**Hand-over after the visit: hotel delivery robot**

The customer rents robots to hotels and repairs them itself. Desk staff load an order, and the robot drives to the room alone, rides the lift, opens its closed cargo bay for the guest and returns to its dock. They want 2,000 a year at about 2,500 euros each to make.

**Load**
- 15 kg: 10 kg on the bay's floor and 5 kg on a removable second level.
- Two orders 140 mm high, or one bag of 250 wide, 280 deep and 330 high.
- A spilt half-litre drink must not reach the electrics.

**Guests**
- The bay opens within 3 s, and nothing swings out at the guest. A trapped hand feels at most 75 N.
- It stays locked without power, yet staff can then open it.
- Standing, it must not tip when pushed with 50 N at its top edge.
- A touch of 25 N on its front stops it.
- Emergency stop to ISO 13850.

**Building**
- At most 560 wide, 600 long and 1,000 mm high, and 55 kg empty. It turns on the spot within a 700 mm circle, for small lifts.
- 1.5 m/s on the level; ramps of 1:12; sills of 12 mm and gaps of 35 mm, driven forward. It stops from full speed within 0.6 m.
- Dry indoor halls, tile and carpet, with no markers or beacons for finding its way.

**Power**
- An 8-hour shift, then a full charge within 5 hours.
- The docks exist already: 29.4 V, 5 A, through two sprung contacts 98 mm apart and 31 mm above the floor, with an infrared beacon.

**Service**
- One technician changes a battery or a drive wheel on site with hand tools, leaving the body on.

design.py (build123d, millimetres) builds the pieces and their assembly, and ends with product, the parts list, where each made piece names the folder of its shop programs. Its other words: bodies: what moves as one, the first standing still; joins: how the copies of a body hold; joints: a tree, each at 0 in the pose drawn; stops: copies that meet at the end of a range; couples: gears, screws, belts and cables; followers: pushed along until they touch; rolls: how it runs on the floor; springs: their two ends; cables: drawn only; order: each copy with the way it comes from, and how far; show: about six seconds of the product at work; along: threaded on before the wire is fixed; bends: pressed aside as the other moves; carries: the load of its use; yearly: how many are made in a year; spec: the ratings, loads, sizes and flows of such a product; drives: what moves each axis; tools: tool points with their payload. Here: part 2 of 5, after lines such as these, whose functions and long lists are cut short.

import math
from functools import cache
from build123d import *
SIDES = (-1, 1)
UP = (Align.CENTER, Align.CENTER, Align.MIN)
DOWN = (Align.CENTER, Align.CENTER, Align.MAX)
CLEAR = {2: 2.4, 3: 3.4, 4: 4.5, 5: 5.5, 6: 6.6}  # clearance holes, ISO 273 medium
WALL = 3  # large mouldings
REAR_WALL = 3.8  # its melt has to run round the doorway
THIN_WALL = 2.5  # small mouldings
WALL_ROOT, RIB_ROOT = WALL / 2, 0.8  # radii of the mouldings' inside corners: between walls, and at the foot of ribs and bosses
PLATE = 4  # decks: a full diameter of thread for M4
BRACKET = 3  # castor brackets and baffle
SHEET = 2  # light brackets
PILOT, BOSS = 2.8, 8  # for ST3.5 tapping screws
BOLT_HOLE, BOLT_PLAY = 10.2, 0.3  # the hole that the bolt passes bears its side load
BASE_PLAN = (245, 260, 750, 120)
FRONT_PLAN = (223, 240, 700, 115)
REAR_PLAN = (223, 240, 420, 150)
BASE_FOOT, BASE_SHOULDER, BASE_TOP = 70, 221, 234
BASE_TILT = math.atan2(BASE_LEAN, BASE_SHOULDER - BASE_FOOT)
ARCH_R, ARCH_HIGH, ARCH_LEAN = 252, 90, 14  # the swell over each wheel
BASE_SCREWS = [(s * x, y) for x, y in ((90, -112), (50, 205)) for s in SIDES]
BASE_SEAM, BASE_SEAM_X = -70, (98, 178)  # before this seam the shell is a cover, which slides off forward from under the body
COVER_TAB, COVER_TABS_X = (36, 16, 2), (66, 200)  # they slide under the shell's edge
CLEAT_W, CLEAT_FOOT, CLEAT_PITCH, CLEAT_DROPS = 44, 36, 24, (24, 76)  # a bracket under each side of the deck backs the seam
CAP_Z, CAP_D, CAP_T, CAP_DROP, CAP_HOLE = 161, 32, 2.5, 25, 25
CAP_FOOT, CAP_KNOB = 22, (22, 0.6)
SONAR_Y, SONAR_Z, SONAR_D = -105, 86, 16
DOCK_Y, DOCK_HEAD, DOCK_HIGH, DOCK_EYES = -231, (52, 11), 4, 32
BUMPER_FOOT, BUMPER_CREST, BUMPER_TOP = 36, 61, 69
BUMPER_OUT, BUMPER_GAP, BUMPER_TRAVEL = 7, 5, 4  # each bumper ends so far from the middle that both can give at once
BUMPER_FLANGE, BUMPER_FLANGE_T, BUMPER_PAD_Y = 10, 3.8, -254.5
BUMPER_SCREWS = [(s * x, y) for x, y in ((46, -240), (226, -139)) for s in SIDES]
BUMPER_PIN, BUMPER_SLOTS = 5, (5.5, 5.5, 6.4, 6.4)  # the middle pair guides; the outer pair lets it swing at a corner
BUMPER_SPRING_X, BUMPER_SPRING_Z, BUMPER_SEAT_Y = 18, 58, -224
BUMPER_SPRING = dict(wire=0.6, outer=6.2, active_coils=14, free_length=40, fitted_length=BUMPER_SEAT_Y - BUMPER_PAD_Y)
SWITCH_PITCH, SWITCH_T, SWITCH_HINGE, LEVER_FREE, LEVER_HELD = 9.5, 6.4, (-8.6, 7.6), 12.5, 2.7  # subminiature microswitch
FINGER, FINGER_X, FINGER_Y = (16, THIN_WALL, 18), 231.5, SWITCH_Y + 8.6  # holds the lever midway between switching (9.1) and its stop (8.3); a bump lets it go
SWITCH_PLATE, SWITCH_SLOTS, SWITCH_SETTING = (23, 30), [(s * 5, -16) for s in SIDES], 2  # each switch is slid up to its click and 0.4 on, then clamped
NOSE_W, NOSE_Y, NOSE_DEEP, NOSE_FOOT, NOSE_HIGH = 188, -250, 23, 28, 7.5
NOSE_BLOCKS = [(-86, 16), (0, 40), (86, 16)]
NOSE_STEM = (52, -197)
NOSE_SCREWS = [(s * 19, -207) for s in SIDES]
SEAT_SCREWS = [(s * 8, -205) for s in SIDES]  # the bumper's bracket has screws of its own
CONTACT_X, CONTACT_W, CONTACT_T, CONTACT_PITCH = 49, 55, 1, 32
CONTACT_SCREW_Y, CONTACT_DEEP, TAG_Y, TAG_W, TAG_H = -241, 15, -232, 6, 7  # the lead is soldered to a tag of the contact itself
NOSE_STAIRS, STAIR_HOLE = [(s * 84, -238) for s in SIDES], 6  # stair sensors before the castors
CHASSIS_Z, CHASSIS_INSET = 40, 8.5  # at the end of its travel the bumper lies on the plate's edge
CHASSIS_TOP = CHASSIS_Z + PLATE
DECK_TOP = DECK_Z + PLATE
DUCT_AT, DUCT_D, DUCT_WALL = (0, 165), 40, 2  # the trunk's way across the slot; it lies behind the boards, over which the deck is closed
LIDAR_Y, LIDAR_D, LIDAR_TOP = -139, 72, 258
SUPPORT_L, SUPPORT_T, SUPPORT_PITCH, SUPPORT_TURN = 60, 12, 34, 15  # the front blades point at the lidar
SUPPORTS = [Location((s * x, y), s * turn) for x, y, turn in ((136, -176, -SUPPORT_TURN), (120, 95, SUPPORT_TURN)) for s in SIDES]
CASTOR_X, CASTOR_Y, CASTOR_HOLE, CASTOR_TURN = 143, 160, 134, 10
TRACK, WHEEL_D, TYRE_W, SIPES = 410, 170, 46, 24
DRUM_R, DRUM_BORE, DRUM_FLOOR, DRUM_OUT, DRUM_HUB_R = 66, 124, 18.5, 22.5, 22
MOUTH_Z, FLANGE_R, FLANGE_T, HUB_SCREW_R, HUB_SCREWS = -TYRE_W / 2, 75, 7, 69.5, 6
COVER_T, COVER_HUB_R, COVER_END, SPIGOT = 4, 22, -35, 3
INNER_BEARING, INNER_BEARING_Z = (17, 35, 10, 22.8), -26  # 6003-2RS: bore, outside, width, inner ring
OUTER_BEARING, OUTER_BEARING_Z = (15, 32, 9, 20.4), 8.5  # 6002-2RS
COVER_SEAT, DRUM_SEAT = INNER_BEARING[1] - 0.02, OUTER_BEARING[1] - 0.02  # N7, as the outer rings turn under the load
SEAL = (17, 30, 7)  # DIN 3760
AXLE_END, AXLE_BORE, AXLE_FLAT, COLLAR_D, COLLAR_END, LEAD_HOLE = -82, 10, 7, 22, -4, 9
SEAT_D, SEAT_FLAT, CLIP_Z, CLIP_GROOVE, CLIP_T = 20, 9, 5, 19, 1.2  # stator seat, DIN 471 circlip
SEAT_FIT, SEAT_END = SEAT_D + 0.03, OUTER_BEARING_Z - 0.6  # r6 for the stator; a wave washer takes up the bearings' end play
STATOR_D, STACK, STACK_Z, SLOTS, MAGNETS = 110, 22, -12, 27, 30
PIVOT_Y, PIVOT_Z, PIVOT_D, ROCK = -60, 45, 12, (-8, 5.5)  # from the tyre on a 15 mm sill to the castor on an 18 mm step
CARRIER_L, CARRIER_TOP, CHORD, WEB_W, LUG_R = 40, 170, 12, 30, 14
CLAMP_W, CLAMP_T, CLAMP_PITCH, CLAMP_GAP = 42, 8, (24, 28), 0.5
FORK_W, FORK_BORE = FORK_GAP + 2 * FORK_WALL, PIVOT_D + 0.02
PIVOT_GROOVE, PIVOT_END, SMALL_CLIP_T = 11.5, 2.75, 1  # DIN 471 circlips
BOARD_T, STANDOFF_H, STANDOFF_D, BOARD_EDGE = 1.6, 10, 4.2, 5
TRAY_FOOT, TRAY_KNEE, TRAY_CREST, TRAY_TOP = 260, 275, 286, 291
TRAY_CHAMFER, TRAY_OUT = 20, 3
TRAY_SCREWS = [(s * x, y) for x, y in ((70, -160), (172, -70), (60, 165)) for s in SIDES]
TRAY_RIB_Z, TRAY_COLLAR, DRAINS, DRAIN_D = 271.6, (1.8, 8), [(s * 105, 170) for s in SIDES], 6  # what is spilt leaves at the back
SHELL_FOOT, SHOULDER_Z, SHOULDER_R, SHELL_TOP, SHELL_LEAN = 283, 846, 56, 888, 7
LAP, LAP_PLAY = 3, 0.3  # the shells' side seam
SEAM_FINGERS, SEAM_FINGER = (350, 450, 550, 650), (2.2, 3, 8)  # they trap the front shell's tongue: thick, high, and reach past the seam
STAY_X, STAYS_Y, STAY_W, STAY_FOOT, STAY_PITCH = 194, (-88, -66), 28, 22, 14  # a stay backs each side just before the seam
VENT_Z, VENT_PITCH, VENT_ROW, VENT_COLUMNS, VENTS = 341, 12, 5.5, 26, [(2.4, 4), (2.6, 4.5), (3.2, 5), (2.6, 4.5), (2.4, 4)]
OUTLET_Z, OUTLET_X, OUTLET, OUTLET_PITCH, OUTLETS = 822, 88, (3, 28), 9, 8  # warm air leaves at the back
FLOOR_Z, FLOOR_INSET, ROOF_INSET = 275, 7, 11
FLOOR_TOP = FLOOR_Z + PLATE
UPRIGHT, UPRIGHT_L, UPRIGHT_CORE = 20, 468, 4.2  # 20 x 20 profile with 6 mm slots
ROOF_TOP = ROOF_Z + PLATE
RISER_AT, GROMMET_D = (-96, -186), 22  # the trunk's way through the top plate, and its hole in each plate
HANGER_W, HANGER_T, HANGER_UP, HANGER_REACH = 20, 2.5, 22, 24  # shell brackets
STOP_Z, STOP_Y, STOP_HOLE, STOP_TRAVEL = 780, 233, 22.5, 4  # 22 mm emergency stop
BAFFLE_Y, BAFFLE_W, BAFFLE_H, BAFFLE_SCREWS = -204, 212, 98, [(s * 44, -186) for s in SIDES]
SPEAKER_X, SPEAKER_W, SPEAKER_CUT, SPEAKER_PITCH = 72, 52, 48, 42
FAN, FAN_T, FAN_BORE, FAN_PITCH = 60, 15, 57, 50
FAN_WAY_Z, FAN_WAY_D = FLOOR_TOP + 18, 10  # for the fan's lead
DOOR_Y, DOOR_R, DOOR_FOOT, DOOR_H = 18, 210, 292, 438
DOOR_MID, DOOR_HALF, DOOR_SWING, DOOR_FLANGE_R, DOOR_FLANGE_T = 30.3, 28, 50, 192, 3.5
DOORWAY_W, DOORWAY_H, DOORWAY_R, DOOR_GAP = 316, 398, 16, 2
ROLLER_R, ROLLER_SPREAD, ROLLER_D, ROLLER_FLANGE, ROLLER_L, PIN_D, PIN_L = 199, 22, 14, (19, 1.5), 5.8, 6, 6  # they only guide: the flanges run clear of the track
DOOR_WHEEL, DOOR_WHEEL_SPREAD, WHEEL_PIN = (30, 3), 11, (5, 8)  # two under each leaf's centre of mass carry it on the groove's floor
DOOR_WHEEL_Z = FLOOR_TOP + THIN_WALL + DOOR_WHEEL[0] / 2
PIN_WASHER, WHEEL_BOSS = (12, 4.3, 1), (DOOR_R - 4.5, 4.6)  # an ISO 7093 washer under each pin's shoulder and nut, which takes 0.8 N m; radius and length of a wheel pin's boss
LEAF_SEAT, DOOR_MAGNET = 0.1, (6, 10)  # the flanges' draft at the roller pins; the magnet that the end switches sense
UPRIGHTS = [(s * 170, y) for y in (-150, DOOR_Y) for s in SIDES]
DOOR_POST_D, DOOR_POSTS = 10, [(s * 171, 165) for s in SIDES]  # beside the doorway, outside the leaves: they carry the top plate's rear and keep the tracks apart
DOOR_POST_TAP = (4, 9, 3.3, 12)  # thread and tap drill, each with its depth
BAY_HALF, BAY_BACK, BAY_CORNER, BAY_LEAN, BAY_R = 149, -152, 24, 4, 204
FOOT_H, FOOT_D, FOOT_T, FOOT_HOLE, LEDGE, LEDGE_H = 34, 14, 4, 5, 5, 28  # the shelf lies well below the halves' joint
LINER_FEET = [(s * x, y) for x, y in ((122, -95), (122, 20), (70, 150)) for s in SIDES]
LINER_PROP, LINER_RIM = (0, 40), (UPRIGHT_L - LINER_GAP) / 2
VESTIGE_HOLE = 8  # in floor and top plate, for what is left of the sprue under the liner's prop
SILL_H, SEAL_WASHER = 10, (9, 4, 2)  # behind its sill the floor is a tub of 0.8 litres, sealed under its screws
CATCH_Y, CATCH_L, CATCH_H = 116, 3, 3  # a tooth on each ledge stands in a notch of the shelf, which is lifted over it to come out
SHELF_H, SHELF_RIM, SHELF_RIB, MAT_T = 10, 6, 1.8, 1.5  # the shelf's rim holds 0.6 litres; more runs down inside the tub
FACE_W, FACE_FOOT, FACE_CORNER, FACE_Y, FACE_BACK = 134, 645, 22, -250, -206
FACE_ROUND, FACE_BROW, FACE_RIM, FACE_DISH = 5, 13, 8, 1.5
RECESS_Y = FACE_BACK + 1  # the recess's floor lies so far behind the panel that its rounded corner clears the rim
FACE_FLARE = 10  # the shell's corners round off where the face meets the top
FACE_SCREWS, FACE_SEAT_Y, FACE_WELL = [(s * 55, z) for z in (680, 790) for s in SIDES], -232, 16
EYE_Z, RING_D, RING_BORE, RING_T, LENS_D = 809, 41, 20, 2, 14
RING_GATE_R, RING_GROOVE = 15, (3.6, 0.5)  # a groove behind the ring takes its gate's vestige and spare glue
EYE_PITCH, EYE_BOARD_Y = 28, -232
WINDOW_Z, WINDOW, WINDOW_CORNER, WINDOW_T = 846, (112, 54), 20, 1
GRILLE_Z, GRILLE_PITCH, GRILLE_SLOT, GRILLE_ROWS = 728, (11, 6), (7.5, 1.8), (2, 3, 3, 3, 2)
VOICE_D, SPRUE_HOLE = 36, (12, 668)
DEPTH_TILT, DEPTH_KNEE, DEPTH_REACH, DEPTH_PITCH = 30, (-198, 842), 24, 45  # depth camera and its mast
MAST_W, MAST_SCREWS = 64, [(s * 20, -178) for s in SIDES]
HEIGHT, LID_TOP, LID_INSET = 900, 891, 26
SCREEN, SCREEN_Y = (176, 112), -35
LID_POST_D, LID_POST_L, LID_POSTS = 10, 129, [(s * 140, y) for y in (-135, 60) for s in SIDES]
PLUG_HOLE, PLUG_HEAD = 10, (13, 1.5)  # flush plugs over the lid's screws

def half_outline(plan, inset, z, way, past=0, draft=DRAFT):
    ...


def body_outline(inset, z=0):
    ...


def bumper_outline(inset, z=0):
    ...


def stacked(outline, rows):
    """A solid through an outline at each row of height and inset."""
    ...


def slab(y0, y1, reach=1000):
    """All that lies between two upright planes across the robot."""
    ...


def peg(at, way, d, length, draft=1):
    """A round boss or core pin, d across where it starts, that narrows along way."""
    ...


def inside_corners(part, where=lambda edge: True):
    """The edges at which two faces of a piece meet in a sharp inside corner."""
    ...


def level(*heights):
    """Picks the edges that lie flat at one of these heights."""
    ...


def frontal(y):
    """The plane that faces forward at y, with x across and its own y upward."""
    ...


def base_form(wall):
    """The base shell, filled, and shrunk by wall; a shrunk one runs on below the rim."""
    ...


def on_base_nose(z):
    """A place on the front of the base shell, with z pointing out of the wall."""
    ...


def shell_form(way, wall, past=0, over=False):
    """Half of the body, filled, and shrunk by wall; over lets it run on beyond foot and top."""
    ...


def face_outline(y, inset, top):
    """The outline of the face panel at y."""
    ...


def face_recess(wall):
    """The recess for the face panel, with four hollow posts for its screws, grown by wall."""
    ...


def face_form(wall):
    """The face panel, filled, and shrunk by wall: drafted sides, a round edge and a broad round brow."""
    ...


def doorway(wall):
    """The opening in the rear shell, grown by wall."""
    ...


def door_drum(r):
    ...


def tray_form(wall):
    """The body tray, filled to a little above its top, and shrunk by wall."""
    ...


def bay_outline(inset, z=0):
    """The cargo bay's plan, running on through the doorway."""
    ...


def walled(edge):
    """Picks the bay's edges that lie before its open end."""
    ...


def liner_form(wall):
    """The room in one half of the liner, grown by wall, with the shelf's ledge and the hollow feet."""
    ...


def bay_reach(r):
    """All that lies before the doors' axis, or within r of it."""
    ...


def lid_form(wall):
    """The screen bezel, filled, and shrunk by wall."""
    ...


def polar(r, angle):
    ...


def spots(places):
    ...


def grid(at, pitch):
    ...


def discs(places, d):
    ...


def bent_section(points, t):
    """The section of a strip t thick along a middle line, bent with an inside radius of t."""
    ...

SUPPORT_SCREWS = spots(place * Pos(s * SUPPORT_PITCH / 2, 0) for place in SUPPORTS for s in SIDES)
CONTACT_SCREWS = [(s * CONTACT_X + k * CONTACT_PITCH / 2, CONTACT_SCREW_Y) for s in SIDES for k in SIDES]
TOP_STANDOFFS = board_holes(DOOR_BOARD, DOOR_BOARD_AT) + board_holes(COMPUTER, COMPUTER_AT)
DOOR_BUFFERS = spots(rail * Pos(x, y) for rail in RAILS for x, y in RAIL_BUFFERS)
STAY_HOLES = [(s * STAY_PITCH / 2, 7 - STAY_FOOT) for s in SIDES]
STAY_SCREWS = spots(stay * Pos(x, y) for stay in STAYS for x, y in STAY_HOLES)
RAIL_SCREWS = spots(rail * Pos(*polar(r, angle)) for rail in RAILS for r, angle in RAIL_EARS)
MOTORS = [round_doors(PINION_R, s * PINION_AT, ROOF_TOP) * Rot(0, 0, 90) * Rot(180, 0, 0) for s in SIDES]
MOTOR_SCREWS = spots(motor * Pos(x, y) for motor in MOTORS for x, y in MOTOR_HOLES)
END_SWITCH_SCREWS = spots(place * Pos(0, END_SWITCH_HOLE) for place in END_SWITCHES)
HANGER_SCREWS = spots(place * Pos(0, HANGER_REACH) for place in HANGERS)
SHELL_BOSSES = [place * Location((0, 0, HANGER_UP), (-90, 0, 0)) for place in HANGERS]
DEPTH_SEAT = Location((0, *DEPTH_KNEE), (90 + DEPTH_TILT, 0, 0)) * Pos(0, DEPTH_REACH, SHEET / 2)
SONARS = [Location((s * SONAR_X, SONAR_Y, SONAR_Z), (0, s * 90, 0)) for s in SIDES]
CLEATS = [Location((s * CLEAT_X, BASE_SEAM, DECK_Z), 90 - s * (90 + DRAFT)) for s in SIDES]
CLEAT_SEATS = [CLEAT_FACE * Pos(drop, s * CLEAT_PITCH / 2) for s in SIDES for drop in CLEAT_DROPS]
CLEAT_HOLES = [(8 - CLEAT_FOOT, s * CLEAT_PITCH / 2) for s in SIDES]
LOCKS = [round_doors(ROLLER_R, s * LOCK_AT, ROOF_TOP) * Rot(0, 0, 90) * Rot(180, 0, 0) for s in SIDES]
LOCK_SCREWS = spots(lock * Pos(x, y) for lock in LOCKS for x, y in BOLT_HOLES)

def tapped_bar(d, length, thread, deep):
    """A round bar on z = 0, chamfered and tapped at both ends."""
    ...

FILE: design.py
def make_pivot_pin():
    with BuildPart() as pin:
        Cylinder(PIVOT_D / 2, FORK_W + 2 * PIVOT_END)
        chamfer(pin.edges().filter_by(GeomType.CIRCLE), 0.5)
        with Locations(Pos(0, 0, FORK_W / 2), Location((0, 0, -FORK_W / 2), (180, 0, 0))):
            add(tube(PIVOT_D + 1, PIVOT_GROOVE, SMALL_CLIP_T + 0.3), mode=Mode.SUBTRACT)
    return pin.part


def make_axle_clamp():
    with BuildPart() as clamp:
        with BuildSketch():
            RectangleRounded(CARRIER_L, CLAMP_W, 3)
            add(discs(grid((0, 0), CLAMP_PITCH), CLEAR[5]), mode=Mode.SUBTRACT)
        extrude(amount=CLAMP_T)
    return clamp.part


def tube(outer, bore, length):
    with BuildPart() as piece:
        with BuildSketch():
            Circle(outer / 2)
            Circle(bore / 2, mode=Mode.SUBTRACT)
        extrude(amount=length)
    return piece.part


def make_switch_plate():
    with BuildPart() as plate:
        with BuildSketch():
            with Locations((0, 5)):
                RectangleRounded(*SWITCH_PLATE, 2, align=(Align.CENTER, Align.MAX))
            with Locations(*SWITCH_SLOTS):
                SlotCenterToCenter(2 * SWITCH_SETTING, CLEAR[4], rotation=90, mode=Mode.SUBTRACT)
            with GridLocations(SWITCH_PITCH, 0, 2, 1):  # tapped
                Circle(2 / 2, mode=Mode.SUBTRACT)
        extrude(amount=PLATE)
    return plate.part


def make_bumper_spring():
    return tube(BUMPER_SPRING["outer"], BUMPER_SPRING["outer"] - 2 * BUMPER_SPRING["wire"], BUMPER_SPRING["fitted_length"])


def make_cable_duct():
    return tube(DUCT_D, DUCT_D - 2 * DUCT_WALL, FLOOR_Z - DECK_TOP)


def support_section(port):
    with BuildSketch() as section:
        SlotOverall(SUPPORT_L, SUPPORT_T)
        with GridLocations(SUPPORT_PITCH, 0, 2, 1):
            Circle(port / 2, mode=Mode.SUBTRACT)
        SlotOverall(20, 5, mode=Mode.SUBTRACT)
    return section.sketch.face()


def make_slot_support():
    length = FLOOR_Z - DECK_TOP
    with BuildPart() as support:
        extrude(support_section(5), amount=length)
        with Locations(Pos(0, 0, length), Rot(180, 0, 0)), GridLocations(SUPPORT_PITCH, 0, 2, 1):  # tapped
            Cylinder(6 / 2, 16, align=DOWN, mode=Mode.SUBTRACT)
    return support.part


BASE_PORTS = [(CAP_HOLE, on_base_nose(CAP_Z)), *((SONAR_D, place) for place in SONARS)]
SEAM_SCREWS = sorted((cleat * seat * Pos(0, 0, WALL) for cleat in CLEATS for seat in CLEAT_SEATS), key=lambda p: (p.position.Y < BASE_SEAM, p.position.X > 0))  # the shell's four, then the cover's
BASE_HOLES = {1: [(CLEAR[4], place) for place in SEAM_SCREWS[:4]], -1: [(CLEAR[4], place) for place in SEAM_SCREWS[4:]] + BASE_PORTS}
COVER_TABS = [(s * x, y) for x, y in zip(COVER_TABS_X, (LIDAR_Y, BASE_SEAM)) for s in SIDES]


def behind_seam(grow):
    """All that lies behind the base's seam, which runs through the middles of the lidar and of the front supports."""
    blade = spots(SUPPORTS[1] * Pos(s * (SUPPORT_L + SUPPORT_T) / 2, 0) for s in SIDES)
    right = [(BASE_SEAM_X[0], LIDAR_Y), *blade, (BASE_SEAM_X[1], BASE_SEAM), (2 * ARCH_R, BASE_SEAM), (2 * ARCH_R, 2 * ARCH_R)]
    with BuildPart() as behind:
        with BuildSketch():
            Polygon(*right, *[(-x, y) for x, y in reversed(right)], align=None)
            offset(amount=grow, kind=Kind.INTERSECTION)
        extrude(amount=TRAY_FOOT)
    return behind.part


def base_blank(way):
    """The base's front cover (way -1) or its shell (1), as moulded."""
    with BuildPart() as shell:
        add(base_form(0))
        add(base_form(WALL), mode=Mode.SUBTRACT)
        fillet(inside_corners(shell.part, level(BASE_TOP - WALL)), WALL_ROOT)
        with BuildSketch(Plane.XY.offset(BASE_TOP)):
            add(discs([(0, LIDAR_Y)], LIDAR_D + 2) + discs([DUCT_AT], DUCT_D + 0.6))
            with Locations(*SUPPORTS):
                SlotOverall(SUPPORT_L + 1, SUPPORT_T + 1)
            with Locations((0, DOCK_Y)):
                SlotOverall(*DOCK_HEAD)
        extrude(amount=-WALL, mode=Mode.SUBTRACT)
        with Locations(*[(x, y, DECK_TOP) for x, y in BASE_SCREWS]):
            Cylinder(CLEAR[4] / 2, WALL, align=UP, mode=Mode.SUBTRACT)
        add(behind_seam(-way * LAP_PLAY / 2), mode=Mode.INTERSECT if way > 0 else Mode.SUBTRACT)
        if way < 0:
            with Locations(*[(x, y, BASE_TOP - WALL) for x, y in COVER_TABS]):
                Box(*COVER_TAB, align=DOWN)
            chamfer(shell.edges(Select.LAST).filter_by(Axis.X).group_by(Axis.Z)[-1].filter_by(lambda e: behind_seam(-1).is_inside(e.center())), 1)  # lead-in
    return shell.part


def base_part(way):
    with BuildPart() as shell:
        add(base_blank(way))
        for d, place in BASE_HOLES[way]:
            with Locations(place):
                Hole(d / 2, 2 * WALL)
    return shell.part


def make_base_shell():
    return base_part(1)


def make_base_cover():  # four screws free it, and with it lidar, dock receiver, power button and front bumper switches
    return base_part(-1)


def make_cover_bracket():  # its leg leans as the shell's wall does
    leg = [(drop * math.tan(BASE_TILT) - BRACKET / 2, -drop) for drop in (BRACKET / 2, CLEAT_DROPS[1] + 8)]
    with BuildPart() as bracket:
        with BuildSketch(Plane.XZ):
            add(bent_section([(-CLEAT_FOOT, -BRACKET / 2), *leg], BRACKET))
        extrude(amount=CLEAT_W / 2, both=True)
        with Locations(*CLEAT_HOLES):
            Hole(CLEAR[4] / 2)
        with Locations(*CLEAT_SEATS):  # tapped
            Hole(4 / 2, 2 * BRACKET)
    return bracket.part


def nail_notch():
    """Room for a fingernail under the cap's lower edge."""
    return Solid.make_box(14, 8, 1.2, Plane((-7, -CAP_DROP - 4, 0)))


def make_switch_cap():
    with BuildPart() as cap:
        with BuildSketch() as face:
            Circle(CAP_D / 2)
            Polygon((CAP_D / 2, 0), (-CAP_D / 2, 0), (-CAP_FOOT / 2, -CAP_DROP), (CAP_FOOT / 2, -CAP_DROP), align=None)
            fillet(face.vertices().group_by(Axis.Y)[0], 4)
        extrude(amount=CAP_T)
        chamfer(cap.edges().group_by(Axis.Z)[-1], 1)
        with Locations((0, 0, CAP_T)):  # the round pad for the finger
            Cone(CAP_KNOB[0] / 2, CAP_KNOB[0] / 2 - 1, CAP_KNOB[1], align=UP)
        add(nail_notch(), mode=Mode.SUBTRACT)
        r, end = CAP_HOLE / 2, -WALL - 2.6  # a collar whose bead snaps behind the wall
        add(turned([(r - 2, 0), (r + 0.1, 0), (r + 0.1, -WALL - 0.2), (r + 0.6, -WALL - 0.7), (r - 0.4, end), (r - 2, end)]))
    return cap.part


def bumper_room(wall):
    """The inside of the bumper carrier's upstand, from wall under its outer face."""
    rows = [(BUMPER_FOOT + BUMPER_FLANGE_T * wall / THIN_WALL, 2 + wall), (BUMPER_TOP + 5, 1 + wall)]
    return stacked(lambda inset, z: half_outline(BASE_PLAN, inset, z, -1, 20), rows)


def make_bumper_carrier():
    with BuildPart() as carrier:
        add(stacked(bumper_outline, [(BUMPER_FOOT, 2), (BUMPER_TOP, 2 - (BUMPER_TOP - BUMPER_FOOT) / (BUMPER_TOP + 5 - BUMPER_FOOT))]))
        add(bumper_room(THIN_WALL), mode=Mode.SUBTRACT)
        with BuildSketch(Plane.XY.offset(BUMPER_FOOT)):  # the opening within the flange, but for four slotted lugs
            add(Face(half_outline(BASE_PLAN, BUMPER_FLANGE, 0, -1, 20)))
            for (x, y), wide in zip(BUMPER_SCREWS, BUMPER_SLOTS):
                with Locations((x, y - (BUMPER_TRAVEL + 1) / 2)):  # the slots run on, so that no blow reaches the pins
                    RectangleRounded(20, 22, 5, mode=Mode.SUBTRACT)
                    SlotOverall(BUMPER_TRAVEL + 1 + BUMPER_PIN, wide, rotation=90)
        extrude(amount=BUMPER_FLANGE_T, dir=(0, 0, 1), mode=Mode.SUBTRACT)
        with BuildSketch(Plane.XY.offset(BUMPER_FOOT + BUMPER_FLANGE_T)):  # the flat that meets the springs
            with Locations((0, BUMPER_PAD_Y - 1.3)):
                Rectangle(60, 2.8)
        extrude(amount=24, taper=0.5)
        with BuildSketch(Plane.XY.offset(BUMPER_FOOT + BUMPER_FLANGE_T / 2)):  # the fingers on the switches' levers
            with Locations(*[(s * FINGER_X, FINGER_Y) for s in SIDES]):
                Rectangle(*FINGER[:2], align=(Align.CENTER, Align.MIN))
        extrude(amount=FINGER[2], taper=0.5)
    return carrier.part


def make_bumper_strip():
    with BuildPart() as strip:
        add(stacked(bumper_outline, [(BUMPER_FOOT, -1), (BUMPER_FOOT + 3, -3), (BUMPER_CREST, -BUMPER_OUT), (BUMPER_TOP, -1)]))
        add(bumper_room(0), mode=Mode.SUBTRACT)
    return strip.part


def make_bumper_bracket():
    with BuildPart() as bracket:
        with BuildSketch(Plane.YZ):
            add(bent_section([(BUMPER_SEAT_Y + PLATE / 2, 24), (BUMPER_SEAT_Y + PLATE / 2, PLATE / 2), (NOSE_STEM[1], PLATE / 2)], PLATE))
        extrude(amount=NOSE_STEM[0] / 2, both=True)
        with Locations(*NOSE_SCREWS):  # tapped
            Hole(4 / 2)
        with Locations(*SEAT_SCREWS):
            Hole(CLEAR[4] / 2)
        with Locations(frontal(BUMPER_SEAT_Y) * Pos(0, BUMPER_SPRING_Z - CHASSIS_TOP)), GridLocations(2 * BUMPER_SPRING_X, 0, 2, 1):  # tapped
            Hole(4 / 2, 2 * PLATE)
    return bracket.part


def nose_form(wall):
    """The contact carrier's T-shaped tray, filled, and shrunk by wall."""
    with BuildPart() as form:
        with BuildSketch(Plane.XY.offset(NOSE_FOOT + NOSE_HIGH + wall)):
            with Locations((0, NOSE_Y + wall)):
                Rectangle(NOSE_W - 2 * wall, NOSE_DEEP - 2 * wall, align=(Align.CENTER, Align.MIN))
                Rectangle(NOSE_STEM[0] - 2 * wall, NOSE_STEM[1] - NOSE_Y - 2 * wall, align=(Align.CENTER, Align.MIN))
        extrude(amount=-NOSE_HIGH, taper=1)
    return form.part


def make_contact_carrier():
    with BuildPart() as carrier:
        add(nose_form(0))
        chamfer(carrier.edges().group_by(Axis.Z)[0].sort_by(Axis.Y)[0], 1)
        for x, width in NOSE_BLOCKS:  # blocks that stand before the contacts and part them
            with BuildSketch(Plane.XY.offset(NOSE_FOOT + NOSE_HIGH)):
                with Locations((x, NOSE_Y - 2)):
                    Rectangle(width, NOSE_DEEP + 2, align=(Align.CENTER, Align.MIN))
            extrude(amount=-NOSE_HIGH - 1.5, taper=1)
        add(nose_form(2), mode=Mode.SUBTRACT)
        fillet(inside_corners(carrier.part, lambda e: e in carrier.edges(Select.LAST)), 1)
        add([peg((x, y, NOSE_FOOT + 1), (0, 0, 1), 11, CHASSIS_Z - NOSE_FOOT - 1) for x, y in NOSE_SCREWS])
        add([peg((x, y, CHASSIS_Z), (0, 0, -1), CLEAR[4] + 0.3, CHASSIS_Z - NOSE_FOOT, 0.6) for x, y in NOSE_SCREWS], mode=Mode.SUBTRACT)
        with Locations(*CONTACT_SCREWS):
            Hole(CLEAR[3] / 2, 2 * CHASSIS_Z)
        with Locations(*NOSE_STAIRS):  # the stair sensors look down here
            Hole(STAIR_HOLE / 2, 2 * CHASSIS_Z)
        with Locations(*[(s * CONTACT_X, TAG_Y - 0.4, NOSE_FOOT) for s in SIDES]):  # for the contacts' tags
            Box(TAG_W + 1, 3, 2, align=UP, mode=Mode.SUBTRACT)
    return carrier.part


def make_charge_contact():
    t = CONTACT_T
    with BuildPart() as contact:
        with BuildSketch(Plane.YZ):
            add(bent_section([(-t / 2, NOSE_HIGH - 0.5), (-t / 2, -t / 2), (CONTACT_DEEP, -t / 2)], t))
        extrude(amount=CONTACT_W / 2, both=True)
        with BuildSketch(Plane.YZ):  # solder tag
            add(bent_section([(CONTACT_DEEP - t, -t / 2), (TAG_Y - NOSE_Y, -t / 2), (TAG_Y - NOSE_Y, TAG_H)], t))
        extrude(amount=TAG_W / 2, both=True)
        with Locations((0, CONTACT_SCREW_Y - NOSE_Y)), GridLocations(CONTACT_PITCH, 0, 2, 1):
            Hole(CLEAR[3] / 2)
    return contact.part


# ---------------------------------------------------------------- hub motor

def turned(profile):
    """A solid turned about z from points of radius and height."""
    with BuildPart() as piece:
        with BuildSketch(Plane.XZ):
            Polygon(*profile, align=None)
        revolve(axis=Axis.Z)
    return piece.part


RIM_ROOT = [(DRUM_R, MOUTH_Z + FLANGE_T + 0.7), (DRUM_R + 0.7, MOUTH_Z + FLANGE_T), (FLANGE_R - 0.3, MOUTH_Z + FLANGE_T)]


def drum_profile(stock=0):
    """Half the drum's section; stock is left on the faces that are turned, with draft."""
    bore, seat, lean = DRUM_BORE / 2 - stock, DRUM_SEAT / 2 - stock, stock * 1.6
    seat_top, ledge, lead = OUTER_BEARING_Z + OUTER_BEARING[2], STACK_Z + STACK + 1, 0.5 * (not stock)
    return [(0, DRUM_OUT), (DRUM_R - 3, DRUM_OUT), (DRUM_R - 1, DRUM_OUT - 2), *RIM_ROOT, (FLANGE_R, MOUTH_Z - stock),
            *([(bore + lead, MOUTH_Z), (bore, MOUTH_Z + lead)] if lead else [(bore, MOUTH_Z - stock)]), (bore - lean, ledge), (DRUM_BORE / 2 - 1.5, ledge), (DRUM_BORE / 2 - 1.8, DRUM_FLOOR - 1.5),
            (DRUM_BORE / 2 - 3.3, DRUM_FLOOR), (DRUM_HUB_R + 1.5, DRUM_FLOOR), (DRUM_HUB_R + 0.5, DRUM_FLOOR - 1), (DRUM_HUB_R, OUTER_BEARING_Z),
            *([(seat + lead, OUTER_BEARING_Z), (seat, OUTER_BEARING_Z + lead)] if lead else [(seat, OUTER_BEARING_Z)]), (seat - stock, seat_top - stock), (13.5 + stock, seat_top - stock), (12, DRUM_FLOOR + 0.5), (0, DRUM_FLOOR + 0.5)]


def drum_ribs():
    with BuildPart() as ribs:
        with BuildSketch(Plane.XY.offset(DRUM_FLOOR)):
            with PolarLocations((DRUM_HUB_R + DRUM_BORE / 2) / 2, 6):
                Rectangle(DRUM_BORE / 2 - DRUM_HUB_R + 2, 3)
        extrude(amount=-1.5, taper=10)
    return ribs.part


def make_motor_drum():
    with BuildPart() as drum:
        add(turned(drum_profile()))
        add(drum_ribs())
        with Locations((0, 0, MOUTH_Z)), PolarLocations(HUB_SCREW_R, HUB_SCREWS):  # tapped
            Cylinder(4 / 2, FLANGE_T, align=UP, mode=Mode.SUBTRACT)
    return drum.part

def cover_profile(stock=0):
    """Half the motor cover's section; stock is left on the faces that are turned, with draft."""
    seat, seal, spigot = COVER_SEAT / 2 - stock, SEAL[1] / 2 - stock, DRUM_BORE / 2 - 0.02 + stock
    outer, top, lead = MOUTH_Z - COVER_T, INNER_BEARING_Z + INNER_BEARING[2], 0.5 * (not stock)
    return [(seal - stock, COVER_END), (COVER_HUB_R - 2, COVER_END), (COVER_HUB_R - 1.5, outer - 1), (COVER_HUB_R - 0.5, outer), (FLANGE_R - 0.2, outer), (FLANGE_R, MOUTH_Z + stock), (spigot + stock / 2, MOUTH_Z + stock),
            *([(spigot, MOUTH_Z + SPIGOT - lead), (spigot - lead, MOUTH_Z + SPIGOT)] if lead else [(spigot, MOUTH_Z + SPIGOT)]), (DRUM_BORE / 2 - 3, MOUTH_Z + SPIGOT), (DRUM_BORE / 2 - 3.3, MOUTH_Z + 1), (DRUM_BORE / 2 - 4.3, MOUTH_Z),
            (COVER_HUB_R + 1, MOUTH_Z), (COVER_HUB_R, MOUTH_Z + 1), (COVER_HUB_R - 0.3, top), *([(seat + lead, top), (seat, top - lead)] if lead else [(seat, top)]),
            (seat - stock, INNER_BEARING_Z + stock), (seal, INNER_BEARING_Z + stock)]


def make_motor_cover():
    with BuildPart() as cover:
        add(turned(cover_profile()))
        with PolarLocations(HUB_SCREW_R, HUB_SCREWS):
            Hole(CLEAR[4] / 2, TYRE_W)
    return cover.part


def make_tyre():
    r, half = WHEEL_D / 2, TYRE_W / 2
    with BuildPart() as tyre:
        with BuildSketch(Plane.XZ) as section:
            Polygon((FLANGE_R, -half), (r, -half), (r, half), (DRUM_R - 3, half), (DRUM_R - 3, DRUM_OUT), (DRUM_R - 1, DRUM_OUT - 2), *RIM_ROOT, align=None)
            fillet(section.vertices().group_by(Axis.X)[-1], 7)
        revolve(axis=Axis.Z)
        for side in SIDES:  # tread grooves, staggered from both shoulders
            with Locations((0, 0, side * (half / 2 + 3))), PolarLocations(r, SIPES, start_angle=(2 + side) * 90 / SIPES):
                Box(4, 3, half, mode=Mode.SUBTRACT)
    return tyre.part


def axle_profile():
    d, collar = INNER_BEARING[0], INNER_BEARING_Z + INNER_BEARING[2]
    tip, end = OUTER_BEARING[0] / 2, OUTER_BEARING_Z + OUTER_BEARING[2]
    return [(d / 2 - 1, AXLE_END), (d / 2, AXLE_END + 2), (d / 2, collar), (COLLAR_D / 2, collar), (COLLAR_D / 2, COLLAR_END), (SEAT_FIT / 2, COLLAR_END), (SEAT_FIT / 2, SEAT_END - 0.3),
            (SEAT_FIT / 2 - 0.3, SEAT_END), (tip, SEAT_END), (tip, end - 0.5), (tip - 0.5, end)]


CLAMP_END = CASTOR_X + CARRIER_L / 2 - TRACK / 2
LEAD_Z = (INNER_BEARING_Z + INNER_BEARING[2] + COLLAR_END) / 2
BORE_END = LEAD_Z + LEAD_HOLE / 2 + 0.2


def make_axle():  # its flats face -x
    with BuildPart() as axle:
        add(turned([(0, AXLE_END), *axle_profile(), (0, axle_profile()[-1][1])]))
        with Locations((0, 0, CLIP_Z)):
            add(tube(COLLAR_D, CLIP_GROOVE, CLIP_T + 0.1), mode=Mode.SUBTRACT)
        with Locations((0, 0, AXLE_END)):
            Cylinder(AXLE_BORE / 2, BORE_END - AXLE_END, align=UP, mode=Mode.SUBTRACT)
        with Locations((-AXLE_FLAT, 0, CLAMP_END)):
            Box(10, COLLAR_D, 60, align=(Align.MAX, Align.CENTER, Align.MAX), mode=Mode.SUBTRACT)
        with Locations((-SEAT_FLAT, 0, COLLAR_END)):
            Box(10, COLLAR_D, 20, align=(Align.MAX, Align.CENTER, Align.MIN), mode=Mode.SUBTRACT)
        with Locations(Location((0, 0, LEAD_Z), (0, -90, 0))):  # the lead comes out of the bore here
            Cylinder(LEAD_HOLE / 2, COLLAR_D, align=UP, mode=Mode.SUBTRACT)
    return axle.part


# ---------------------------------------------------------------- body

def tray_rib(plan, way, wall):
    """With the tray's rim it makes the groove in which a shell's foot stands."""
    rib = stacked(lambda inset, z: half_outline(plan, wall + inset, z, way, -2 * LAP - inset), [(TRAY_RIB_Z, 0.2), (TRAY_TOP - 2, 0.4), (TRAY_TOP, 1)])
    return rib.cut(stacked(lambda inset, z: half_outline(plan, wall + inset, z, way), [(TRAY_RIB_Z - 1, 2.2), (TRAY_TOP + 1, 2)]))


def make_body_tray():
    with BuildPart() as tray:
        add(stacked(body_outline, [(TRAY_FOOT, TRAY_CHAMFER), (TRAY_KNEE, 0.5 - TRAY_OUT), (TRAY_CREST, -TRAY_OUT), (TRAY_TOP, -1.4)]))
        add(tray_form(THIN_WALL - 0.2), mode=Mode.SUBTRACT)
        fillet(inside_corners(tray.part), WALL_ROOT)
        with BuildSketch(Plane.XY.offset(TRAY_FOOT)):
            add(discs([DUCT_AT], DUCT_D + 0.6) + discs(DRAINS, DRAIN_D))
            with Locations(*SUPPORTS):
                SlotOverall(SUPPORT_L + 1, SUPPORT_T + 1)
        extrude(amount=WALL + 2, mode=Mode.SUBTRACT)
        with BuildSketch(Plane.XY.offset(TRAY_FOOT + THIN_WALL - 0.2)):  # collars round the ways down into the base
            add(discs([DUCT_AT], DUCT_D + 0.6 + 2 * TRAY_COLLAR[0]))
            add(discs([DUCT_AT], DUCT_D + 0.6), mode=Mode.SUBTRACT)
            with Locations(*SUPPORTS):
                SlotOverall(SUPPORT_L + 1 + 2 * TRAY_COLLAR[0], SUPPORT_T + 1 + 2 * TRAY_COLLAR[0])
                SlotOverall(SUPPORT_L + 1, SUPPORT_T + 1, mode=Mode.SUBTRACT)
        extrude(amount=TRAY_COLLAR[1], taper=1)
        add([tray_rib(FRONT_PLAN, -1, WALL), tray_rib(REAR_PLAN, 1, REAR_WALL)])
        add([peg((x, y, TRAY_FOOT + 1), (0, 0, 1), BOSS, FLOOR_Z - TRAY_FOOT - 1) for x, y in TRAY_SCREWS])
        fillet(inside_corners(tray.part), RIB_ROOT)
        add([peg((x, y, FLOOR_Z), (0, 0, -1), PILOT, FLOOR_Z - TRAY_FOOT - THIN_WALL, 0.5) for x, y in TRAY_SCREWS], mode=Mode.SUBTRACT)
    return tray.part


def make_floor_plate():
    with BuildPart() as plate:
        with BuildSketch():
            add(Face(body_outline(FLOOR_INSET)))
            add(discs([DUCT_AT], GROMMET_D) + discs(SUPPORT_SCREWS, CLEAR[6]) + discs(UPRIGHTS, CLEAR[5]) + discs(DOOR_POSTS, CLEAR[4]) + discs(TRAY_SCREWS, 3.9) + discs([LINER_PROP], VESTIGE_HOLE), mode=Mode.SUBTRACT)
            add(discs(LINER_FEET + BAFFLE_SCREWS + STAY_SCREWS + DOOR_BUFFERS, 4) + discs(RAIL_SCREWS, 3), mode=Mode.SUBTRACT)  # tapped
        extrude(amount=PLATE)
    return plate.part


def make_top_plate():
    with BuildPart() as plate:
        with BuildSketch():
            add(Face(body_outline(ROOF_INSET)))
            with Locations((0, FACE_BACK + WALL + 3 - 30)):  # clears the face's recess
                RectangleRounded(FACE_W + 14, 60, 4, mode=Mode.SUBTRACT)
            add(discs([RISER_AT, (-RISER_AT[0], RISER_AT[1])], GROMMET_D) + discs(spots(MOTORS), 14) + discs(spots(LOCKS), BOLT_HOLE) + discs([LINER_PROP], VESTIGE_HOLE), mode=Mode.SUBTRACT)
            add(discs(UPRIGHTS, CLEAR[5]) + discs(LID_POSTS + DOOR_POSTS + LINER_FEET, CLEAR[4]) + discs(MOTOR_SCREWS, CLEAR[3]) + discs(TOP_STANDOFFS, STANDOFF_D), mode=Mode.SUBTRACT)
            add(discs(HANGER_SCREWS + MAST_SCREWS + STAY_SCREWS + DOOR_BUFFERS + LOCK_SCREWS, 4) + discs(RAIL_SCREWS + END_SWITCH_SCREWS, 3), mode=Mode.SUBTRACT)  # tapped
        extrude(amount=PLATE)
    return plate.part


def upright_section():
    half = UPRIGHT / 2
    with BuildSketch() as section:
        RectangleRounded(UPRIGHT, UPRIGHT, 1.5)
        with PolarLocations(0, 4):
            Polygon((half, -3), (half, 3), (8.2, 3), (8.2, 5.5), (6.8, 5.5), (4, 2.7), (4, -2.7), (6.8, -5.5), (8.2, -5.5), (8.2, -3), align=None, mode=Mode.SUBTRACT)
        Circle(UPRIGHT_CORE / 2, mode=Mode.SUBTRACT)
    return section.sketch.face()


def make_upright():
    with BuildPart() as upright:
        extrude(upright_section(), amount=UPRIGHT_L)
        with Locations(Pos(0, 0, UPRIGHT_L), Rot(180, 0, 0)):  # tapped
            Cylinder(5 / 2, 16, align=DOWN, mode=Mode.SUBTRACT)
    return upright.part


def make_door_post():
    d, deep, core, drilled = DOOR_POST_TAP
    with BuildPart() as post:
        Cylinder(DOOR_POST_D / 2, UPRIGHT_L, align=UP)
        with Locations(Pos(0, 0, UPRIGHT_L), Rot(180, 0, 0)):  # tapped
            Cylinder(d / 2, deep, align=DOWN, mode=Mode.SUBTRACT)
            Cylinder(core / 2, drilled, align=DOWN, mode=Mode.SUBTRACT)
    return post.part


def make_lid_post():
    return tapped_bar(LID_POST_D, LID_POST_L, 4, 11)


def make_shell_bracket():
    with BuildPart() as bracket:
        with BuildSketch(Plane.YZ):
            add(bent_section([(HANGER_T / 2, HANGER_UP + 8), (HANGER_T / 2, HANGER_T / 2), (HANGER_REACH + 8, HANGER_T / 2)], HANGER_T))
        extrude(amount=HANGER_W / 2, both=True)
        with Locations((0, HANGER_REACH)):
            Hole(CLEAR[4] / 2)
        with Locations(Location((0, 0, HANGER_UP), (90, 0, 0))):
            Hole(3.9 / 2)
    return bracket.part


def make_side_stay():  # its edge on +x follows the shell's lean
    ends, half = (12, UPRIGHT_L - 12), STAY_W / 2
    inside = FRONT_PLAN[0] - WALL - LAP_PLAY - STAY_X
    edge = [(inside - SHELL_LEAN * (FLOOR_TOP + z - SHELL_FOOT) / (SHOULDER_Z - SHELL_FOOT), z) for z in (ends[0] + 12, ends[1] - 12)]
    with BuildPart() as stay:
        with BuildSketch(Plane.YZ):
            add(bent_section([(-STAY_FOOT, SHEET / 2), (0, SHEET / 2), (0, UPRIGHT_L - SHEET / 2), (-STAY_FOOT, UPRIGHT_L - SHEET / 2)], SHEET))
        extrude(amount=half, both=True)
        with BuildSketch(frontal(0)):
            Polygon((half, ends[0]), *edge, (half, ends[1]), align=None)
        extrude(amount=SHEET / 2, both=True)
        with Locations(*STAY_HOLES):
            Hole(CLEAR[4] / 2, UPRIGHT_L)
    return stay.part


def make_speaker_baffle():
    with BuildPart() as baffle:
        with BuildSketch(Plane.YZ):
            add(bent_section([(BAFFLE_Y + BRACKET / 2, BAFFLE_H), (BAFFLE_Y + BRACKET / 2, BRACKET / 2), (BAFFLE_SCREWS[0][1] + 7, BRACKET / 2)], BRACKET))
        extrude(amount=BAFFLE_W / 2, both=True)
        with Locations(*BAFFLE_SCREWS):
            Hole(CLEAR[4] / 2)
        with BuildSketch(frontal(BAFFLE_Y)):
            z = VENT_Z - FLOOR_TOP
            add(discs([(0, z)], FAN_BORE) + discs([(s * SPEAKER_X, z) for s in SIDES], SPEAKER_CUT + 0.5) + discs([(0, FAN_WAY_Z - FLOOR_TOP)], FAN_WAY_D))
            add(discs(grid((0, z), (FAN_PITCH, FAN_PITCH)), 3) + discs([p for s in SIDES for p in grid((s * SPEAKER_X, z), (SPEAKER_PITCH, SPEAKER_PITCH))], 3))  # tapped
        extrude(amount=-BRACKET, mode=Mode.SUBTRACT)
    return baffle.part


def make_camera_mast():
    y, z = DEPTH_KNEE[0], DEPTH_KNEE[1] - ROOF_TOP
    lean_y, lean_z = polar(DEPTH_REACH + 10, -DEPTH_TILT)
    with BuildPart() as mast:
        with BuildSketch(Plane.YZ):
            add(bent_section([(y + lean_y, z + lean_z), (y, z), (y, SHEET / 2), (MAST_SCREWS[0][1] + 8, SHEET / 2)], SHEET))
        extrude(amount=MAST_W / 2, both=True)
        with Locations(*MAST_SCREWS):
            Hole(CLEAR[4] / 2)
        with Locations(Pos(0, 0, -ROOF_TOP) * DEPTH_SEAT), GridLocations(DEPTH_PITCH, 0, 2, 1):
            Hole(CLEAR[3] / 2, 2 * SHEET)
        with BuildSketch(frontal(y)):  # the way for the face's leads
            with Locations((0, z / 2)):
                RectangleRounded(30, z - 36, 8)
        extrude(amount=SHEET, both=True, mode=Mode.SUBTRACT)
    return mast.part


def shell_bosses(way):
    """The bosses, with their pilot holes, by which a shell hangs on its brackets."""
    seats = [Plane(seat) for seat in SHELL_BOSSES if seat.position.Y * way > 0]
    with BuildPart() as bosses:
        add([peg(s.origin, -s.z_dir, BOSS, 40, -1) for s in seats])
        add(shell_form(way, WALL / 2, 10, True), mode=Mode.INTERSECT)
        add([peg(s.origin, -s.z_dir, PILOT, 12.5, 0.5) for s in seats], mode=Mode.SUBTRACT)
    return bosses.part


def boss_roots(edge):
    """Picks the edges round the shells' bosses."""
    return edge.length < 5 * BOSS and abs(edge.center().Z - ROOF_TOP - HANGER_UP) < BOSS


def vent_pins():
    with BuildPart() as pins:
        with BuildSketch(frontal(-FRONT_PLAN[1] - 2)):
            for row, (wide, high) in enumerate(VENTS):
                with Locations((0, VENT_Z + (row - 2) * VENT_ROW)), GridLocations(VENT_PITCH, 0, VENT_COLUMNS - row % 2, 1):
                    SlotOverall(high, wide, rotation=90)
        extrude(amount=-40)
    return pins.part


def face_flares(play, rise, lean):
    """The two corners by which the face widens into the top: grown by play, rise above the top, and by lean more at their front ends."""
    def section(side, y, grow):
        x, top = FACE_W / 2 + grow, SHELL_TOP + grow
        root, foot, bow, tip = (FACE_W - WALL) / 2, (x - 0.6, top - FACE_FLARE), (x + 0.1 * FACE_FLARE, top - FACE_FLARE / 2), (x + 0.6 * FACE_FLARE, top - 1.5)
        foot, bow, tip = (Vector(side * across, y, z - 2 * grow) for across, z in (foot, bow, tip))
        return Wire([Edge.make_three_point_arc(foot, bow, tip), *Wire.make_polygon([tip, (tip.X, y, top + rise), (side * root, y, top + rise), (side * root, y, foot.Z), foot], close=False).edges()])
    return [Solid.make_loft([section(side, FACE_BACK, play), section(side, FACE_BACK - FACE_BROW - rise, play + lean)], ruled=True) for side in SIDES]


def front_blank():
    """The front shell as moulded."""
    with BuildPart() as shell:
        add(shell_form(-1, 0))
        add(shell_form(-1, (WALL + LAP_PLAY) / 2, LAP) & slab(-1, LAP + 1))  # the tongue of the side seam
        fillet(inside_corners(shell.part), LAP_PLAY)
        add(shell_form(-1, WALL, 10, True).cut(face_recess(WALL)), mode=Mode.SUBTRACT)
        fillet(inside_corners(shell.part, lambda e: e.geom_type == GeomType.BSPLINE and e.length > 2 * FACE_WELL), WALL_ROOT)
        add([Pos(0, WALL) * flare & shell_form(-1, WALL / 2) for flare in face_flares(THIN_WALL, 8, 0.3)])  # the recess's wall goes on round the flares
        add(face_recess(0), mode=Mode.SUBTRACT)
        add(face_flares(0.3, 8, 0.3), mode=Mode.SUBTRACT)
        with BuildSketch(frontal(RECESS_Y)):  # the recess's floor is open for cameras and leads
            with Locations((0, GRILLE_Z - 20)):
                RectangleRounded(FACE_W - 54, HEIGHT / 2, 10, align=(Align.CENTER, Align.MIN))
            with Locations((0, EYE_Z)):
                RectangleRounded(FACE_W - 34, HEIGHT / 2, 6, align=(Align.CENTER, Align.MIN))
        extrude(amount=-WALL, mode=Mode.SUBTRACT)
        with Locations(frontal(FACE_SEAT_Y)), Locations(*FACE_SCREWS):
            Hole(3.9 / 2, 2 * WALL)
        add(shell_bosses(-1))
        fillet(inside_corners(shell.part, boss_roots), RIB_ROOT)
        add(vent_pins(), mode=Mode.SUBTRACT)
    return shell.part


def make_front_shell():
    with BuildPart() as shell:
        add(front_blank())
        with Locations(frontal(RECESS_Y) * Pos(0, SPRUE_HOLE[1])):  # behind the face
            Hole(SPRUE_HOLE[0] / 2, 2 * WALL)
    return shell.part


def outlet_pins():
    with BuildPart() as pins:
        with BuildSketch(frontal(REAR_PLAN[1])):
            with Locations(*[(s * OUTLET_X, OUTLET_Z) for s in SIDES]), GridLocations(OUTLET_PITCH, 0, OUTLETS, 1):
                SlotOverall(OUTLET[1], OUTLET[0], rotation=90)
        extrude(amount=45)
    return pins.part


def seam_fingers():
    """Ribs along the rear shell's sides, which reach past the seam behind the front shell's wall and end in a lead-in."""
    (thick, high, reach), lean, fingers = SEAM_FINGER, math.tan(math.radians(0.6)), []
    for z in SEAM_FINGERS:
        face = REAR_PLAN[0] - SHELL_LEAN * (z - SHELL_FOOT) / (SHOULDER_Z - SHELL_FOOT) - WALL - LAP_PLAY
        for side in SIDES:
            sections = []
            for y, outer in ((-reach, face - 1.2), (-reach / 2, face), (96, face)):
                inner, half = face - thick - (y + reach) * lean, high / 2 + (y + reach) * lean
                sections.append(Wire.make_polygon([(side * x, y, z + dz) for x, dz in ((inner, -half), (outer, -half), (outer, half), (inner, half))]))
            fingers.append(Solid.make_loft(sections, ruled=True))
    return fingers


def rear_blank():
    """The rear shell as moulded."""
    with BuildPart() as shell:
        add(shell_form(1, 0))
        add(shell_form(1, REAR_WALL, 10, True).cut(doorway(WALL).cut(door_drum(DOOR_R + DOOR_GAP))), mode=Mode.SUBTRACT)
        fillet(inside_corners(shell.part), RIB_ROOT)
        add(shell_form(1, (WALL - LAP_PLAY) / 2, 10, True) & slab(-5, LAP + LAP_PLAY), mode=Mode.SUBTRACT)  # the rebate of the side seam
        fillet(inside_corners(shell.part), 2 * LAP_PLAY)
        add(seam_fingers())
        add(doorway(0), mode=Mode.SUBTRACT)
        add(outlet_pins(), mode=Mode.SUBTRACT)
        add(shell_bosses(1))
        fillet(inside_corners(shell.part, boss_roots), RIB_ROOT)
        with Locations(frontal(STOP_Y) * Pos(0, STOP_Z)):  # flats for the stop button's collar and nut
            Cylinder(17, REAR_WALL, align=UP)
            Cylinder(17, WALL, align=DOWN, mode=Mode.SUBTRACT)
    return shell.part


def make_rear_shell():
    with BuildPart() as shell:
        add(rear_blank())
        with Locations(frontal(STOP_Y) * Pos(0, STOP_Z)):
            Hole(STOP_HOLE / 2, 2 * WALL)
    return shell.part


def window_shape(grow=0):
    with BuildSketch() as shape:
        with Locations((0, WINDOW_Z)):
            RectangleRounded(WINDOW[0] + 2 * grow, WINDOW[1] + 2 * grow, WINDOW_CORNER + grow)
        with Locations((0, EYE_Z)):
            Circle(RING_D / 2 + 2.5 - grow, mode=Mode.SUBTRACT)
        fillet(shape.vertices().filter_by(lambda v: abs(v.X) < RING_D / 2 + 8), 5 + grow)
    return shape.sketch.face()


FACE_FRONT = FACE_Y + FACE_DISH
FACE_INSIDE = FACE_FRONT + THIN_WALL


def make_face_panel():
    with BuildPart() as panel:
        add(face_form(0))
        add(face_flares(0, 0, -0.2))
        add(Solid.make_loft([face_outline(FACE_Y - 1, FACE_RIM - 2, SHELL_TOP - FACE_BROW + 1), face_outline(FACE_FRONT, FACE_RIM + 2, SHELL_TOP - FACE_BROW - 1)], ruled=True), mode=Mode.SUBTRACT)
        add(face_form(THIN_WALL), mode=Mode.SUBTRACT)
        fillet(inside_corners(panel.part, lambda e: e.center().Y > FACE_INSIDE), THIN_WALL / 2)
        add([peg((x, FACE_SEAT_Y, z), (0, -1, 0), BOSS - 1, FACE_SEAT_Y - FACE_INSIDE + 0.5, -0.5) for x, z in FACE_SCREWS])
        add([peg((x, FACE_SEAT_Y, z), (0, -1, 0), PILOT + 0.1, FACE_SEAT_Y - FACE_INSIDE, 0.5) for x, z in FACE_SCREWS], mode=Mode.SUBTRACT)
        eye_screws = grid((0, EYE_Z), (EYE_PITCH, EYE_PITCH))
        add([peg((x, EYE_BOARD_Y, z), (0, -1, 0), 4.5, EYE_BOARD_Y - FACE_INSIDE + 0.5, -0.5) for x, z in eye_screws])
        add([peg((x, EYE_BOARD_Y, z), (0, -1, 0), 1.7, 11, 0.5) for x, z in eye_screws], mode=Mode.SUBTRACT)
        with Locations(frontal(FACE_INSIDE) * Location((0, GRILLE_Z), (180, 0, 0))):  # the voice speaker's seat
            Cylinder(VOICE_D / 2 + 1.7, THIN_WALL, align=UP)
            fillet(inside_corners(panel.part, lambda e: abs(e.center().Y - FACE_INSIDE) < 0.01 and e.length > 4 * PILOT), RIB_ROOT)
            Cylinder(VOICE_D / 2 + 0.2, THIN_WALL, align=UP, mode=Mode.SUBTRACT)
        with BuildSketch(frontal(FACE_FRONT)):  # rebates for the window and the ring
            add(window_shape(0.15))
            with Locations((0, EYE_Z)):
                Circle(RING_D / 2 + 0.1)
                Circle(RING_BORE / 2 - 0.1, mode=Mode.SUBTRACT)
        extrude(amount=-WINDOW_T, mode=Mode.SUBTRACT)
        with BuildSketch(frontal(FACE_FRONT + WINDOW_T)):
            with Locations((0, EYE_Z)):
                Circle(RING_GATE_R + RING_GROOVE[0] / 2)
                Circle(RING_GATE_R - RING_GROOVE[0] / 2, mode=Mode.SUBTRACT)
        extrude(amount=-RING_GROOVE[1], mode=Mode.SUBTRACT)
        with BuildSketch(frontal(FACE_FRONT)):
            add(window_shape(-3))
            add(discs([(0, EYE_Z)], LENS_D + 0.6))
            for row, count in enumerate(GRILLE_ROWS):
                with Locations(Location((0, GRILLE_Z), 45) * Pos(0, (row - 2) * GRILLE_PITCH[1])), GridLocations(GRILLE_PITCH[0], 0, count, 1):
                    SlotOverall(*GRILLE_SLOT)
        extrude(amount=-THIN_WALL, mode=Mode.SUBTRACT)
    return panel.part


def make_depth_window():
    with BuildPart() as window:
        with BuildSketch():
            add(window_shape().moved(Pos(0, -WINDOW_Z)))
        extrude(amount=WINDOW_T)
    return window.part


def make_eye_ring():
    with BuildPart() as ring:
        add(tube(RING_D, RING_BORE, RING_T))
        chamfer(ring.edges().group_by(Axis.Z)[-1], 0.6)
    return ring.part


def lid_wells(wall):
    return [peg((x, y, LID_TOP + (1 if wall < WALL else -1)), (0, 0, -1), 12 + 2 * wall, LID_TOP + (1 if wall < WALL else -1) - ROOF_TOP - LID_POST_L - WALL + wall, 2) for x, y in LID_POSTS]


def make_top_cover():
    with BuildPart() as cover:
        add(stacked(body_outline, [(SHELL_TOP, LID_INSET), (SHELL_TOP + 1, LID_INSET + 0.3), (LID_TOP, LID_INSET + 4)]))
        skirt = stacked(body_outline, [(SHELL_TOP - 5, LID_INSET + 6.2), (SHELL_TOP, LID_INSET + 6)]).cut(stacked(body_outline, [(SHELL_TOP - 5, LID_INSET + 7.8), (SHELL_TOP, LID_INSET + 8)]))
        add(skirt.cut(Solid.make_box(FACE_W + 2 * FACE_FLARE, 60, 20, Plane((-FACE_W / 2 - FACE_FLARE, FACE_Y, SHELL_TOP - 10)))))  # holds the shells' top edges
        add(lid_wells(WALL))
        add(lid_wells(0), mode=Mode.SUBTRACT)
        with Locations(*[(x, y, LID_TOP) for x, y in LID_POSTS]):
            Hole(CLEAR[4] / 2, 20)
        with BuildSketch(Plane.XY.offset(LID_TOP)):  # the display's plug
            with Locations((0, SCREEN_Y + 40)):
                RectangleRounded(50, 24, 6)
        extrude(amount=-WALL, mode=Mode.SUBTRACT)
    return cover.part


def bezel_blank():
    """The screen bezel as moulded: the sprue stands in the last plug's seat."""
    with BuildPart() as bezel:
        add(lid_form(0))
        add(lid_form(THIN_WALL), mode=Mode.SUBTRACT)
        with BuildSketch(Plane.XY.offset(HEIGHT)):
            with Locations((0, SCREEN_Y)):
                RectangleRounded(SCREEN[0] + 0.6, SCREEN[1] + 0.6, 3)
        extrude(amount=-THIN_WALL, mode=Mode.SUBTRACT)
        with Locations(*[(x, y, HEIGHT) for x, y in LID_POSTS]):
            Hole(PLUG_HEAD[0] / 2 + 0.3, PLUG_HEAD[1])
        with Locations(*[(x, y, HEIGHT) for x, y in LID_POSTS[:-1]]):
            Hole(PLUG_HOLE / 2, THIN_WALL)
    return bezel.part


def make_screen_bezel():
    with BuildPart() as bezel:
        add(bezel_blank())
        with Locations((*LID_POSTS[-1], HEIGHT)):
            Hole(PLUG_HOLE / 2, THIN_WALL)
    return bezel.part


# ---------------------------------------------------------------- cargo bay and doors

def make_liner_half():
    floor, ledge = FOOT_H + WALL, UPRIGHT_L / 2 - LEDGE_H
    root, toe = (BAY_R - WALL, floor - 0.05), BAY_R - 2 * WALL
    sill = swept([root, (toe, root[1]), (toe, floor - 1), (BAY_R, floor - 1), (BAY_R, floor), (BAY_R - 0.3, floor + SILL_H), (BAY_R - WALL + 0.5, floor + SILL_H)], 60, [root])
    with BuildPart() as liner:
        add(liner_form(WALL))
        fillet(inside_corners(liner.part, walled), WALL_ROOT)
        add(liner_form(0), mode=Mode.SUBTRACT)
        add(bay_reach(BAY_R), mode=Mode.INTERSECT)
        add(sill.moved(Pos(0, DOOR_Y)) & liner_form(WALL / 2))
        with BuildSketch(Plane.XY.offset(ledge)):  # the shelf's catches
            with Locations(*[(s * (BAY_HALF + LEDGE / 2 + 0.5), CATCH_Y) for s in SIDES]):
                Rectangle(LEDGE + 0.5, CATCH_L)
        extrude(amount=CATCH_H, taper=2)
        with Locations(*LINER_FEET):
            Hole(FOOT_HOLE / 2, FOOT_T)
    return liner.part


def shelf_outline(inset, z=0):
    half, r = BAY_HALF + LEDGE - WALL_ROOT - inset, BAY_R - 2 * WALL - inset
    with BuildSketch(Plane.XY.offset(z)) as outline:
        with Locations((0, DOOR_Y)):
            Circle(r)
            Rectangle(2 * r, DOOR_R, align=(Align.CENTER, Align.MAX))
        with Locations((0, BAY_BACK - LEDGE + WALL_ROOT + inset)):
            RectangleRounded(2 * half, 3 * DOOR_R, BAY_CORNER + LEDGE - inset, align=(Align.CENTER, Align.MIN), mode=Mode.INTERSECT)
    return outline.sketch.face().outer_wire()


def make_shelf():
    under = SHELF_H - WALL
    with BuildPart() as shelf:
        add(stacked(shelf_outline, [(0, 0), (SHELF_H + SHELF_RIM, 0.4)]))
        add(stacked(shelf_outline, [(SHELF_H, THIN_WALL + 0.3), (SHELF_H + SHELF_RIM, THIN_WALL)]), mode=Mode.SUBTRACT)
        add(stacked(shelf_outline, [(0, THIN_WALL), (under, THIN_WALL + 0.3)]), mode=Mode.SUBTRACT)
        with BuildSketch(Plane.XY.offset(under)):  # ribs across the span
            with Locations((0, 6)), GridLocations(0, 44, 1, 7):
                Rectangle(2 * (BAY_HALF + LEDGE - WALL), SHELF_RIB)
        extrude(amount=-under + 1, taper=1)
        fillet(inside_corners(shelf.part, level(SHELF_H)), WALL_ROOT)
        fillet(inside_corners(shelf.part, level(under)), RIB_ROOT)
        with BuildSketch():  # notches for the catches
            with Locations((0, CATCH_Y)):
                Rectangle(3 * BAY_HALF, CATCH_L + 1.2)
        extrude(amount=CATCH_H + 0.5, taper=2, mode=Mode.SUBTRACT)
    return shelf.part


def make_bay_mat():
    with BuildPart() as mat:
        with BuildSketch():
            add(Face(bay_outline(BAY_LEAN + 5)))
        extrude(amount=MAT_T, dir=(0, 0, 1))
        add(bay_reach(BAY_R - WALL - WALL_ROOT), mode=Mode.INTERSECT)
    return mat.part


def swept(profile, half, roots=()):
    """A section of radius and height, turned about the doors' axis by half to each side of +y. The corners named as roots are rounded."""
    with BuildPart() as piece:
        with BuildSketch(Plane.XZ.rotated((0, 0, 90 - half))) as section:
            Polygon(*profile, align=None)
            for root in roots:
                fillet(section.vertices().sort_by_distance((*root, 0))[0], WALL_ROOT)
        revolve(axis=Axis.Z, revolution_arc=2 * half)
    return piece.part


PINS = [polar(ROLLER_R, s * ROLLER_SPREAD) for s in SIDES]
FLANGE_LEAN = math.tan(math.radians(0.6))
WHEEL_SEATS = [Rot(0, 0, -s * DOOR_WHEEL_SPREAD) * Location((0, WHEEL_BOSS[0], DOOR_WHEEL_Z - DOOR_FOOT), (90, 0, 0)) for s in SIDES]

def leaf_blank():
    """The door leaf as moulded: a curved skin with a flange at foot and head."""
    inner, root, tip = DOOR_R - WALL, (DOOR_R - ROLLER_R) * FLANGE_LEAN, (ROLLER_R - DOOR_FLANGE_R) * FLANGE_LEAN
    foot = [(inner, DOOR_FLANGE_T + root), (DOOR_FLANGE_R, DOOR_FLANGE_T - tip), (DOOR_FLANGE_R, LEAF_SEAT + tip), (DOOR_R, LEAF_SEAT - root)]
    with BuildPart() as leaf:
        add(swept(foot + [(r, DOOR_H - z) for r, z in reversed(foot)], DOOR_HALF, [foot[0], (inner, DOOR_H - foot[0][1])]))
        with BuildSketch(Plane.XY.offset(-1)):  # the foot's flange is open for the wheels
            with Locations(*spots(WHEEL_SEATS)):
                Trapezoid(DOOR_WHEEL[0] + 8, 50, 88)
            Circle(inner, mode=Mode.INTERSECT)
        extrude(amount=DOOR_FLANGE_T + WALL_ROOT + 2, mode=Mode.SUBTRACT)
        for seat in WHEEL_SEATS:  # a boss with two flat faces, drawn along the mould's pull
            for shift, grow in ((0, 0), (WHEEL_BOSS[1] / math.cos(math.radians(DOOR_WHEEL_SPREAD)), 0.1)):
                with BuildSketch(Plane(Pos(0, shift) * seat)):
                    Circle(PIN_WASHER[0] / 2 + grow)
            loft()
    return leaf.part
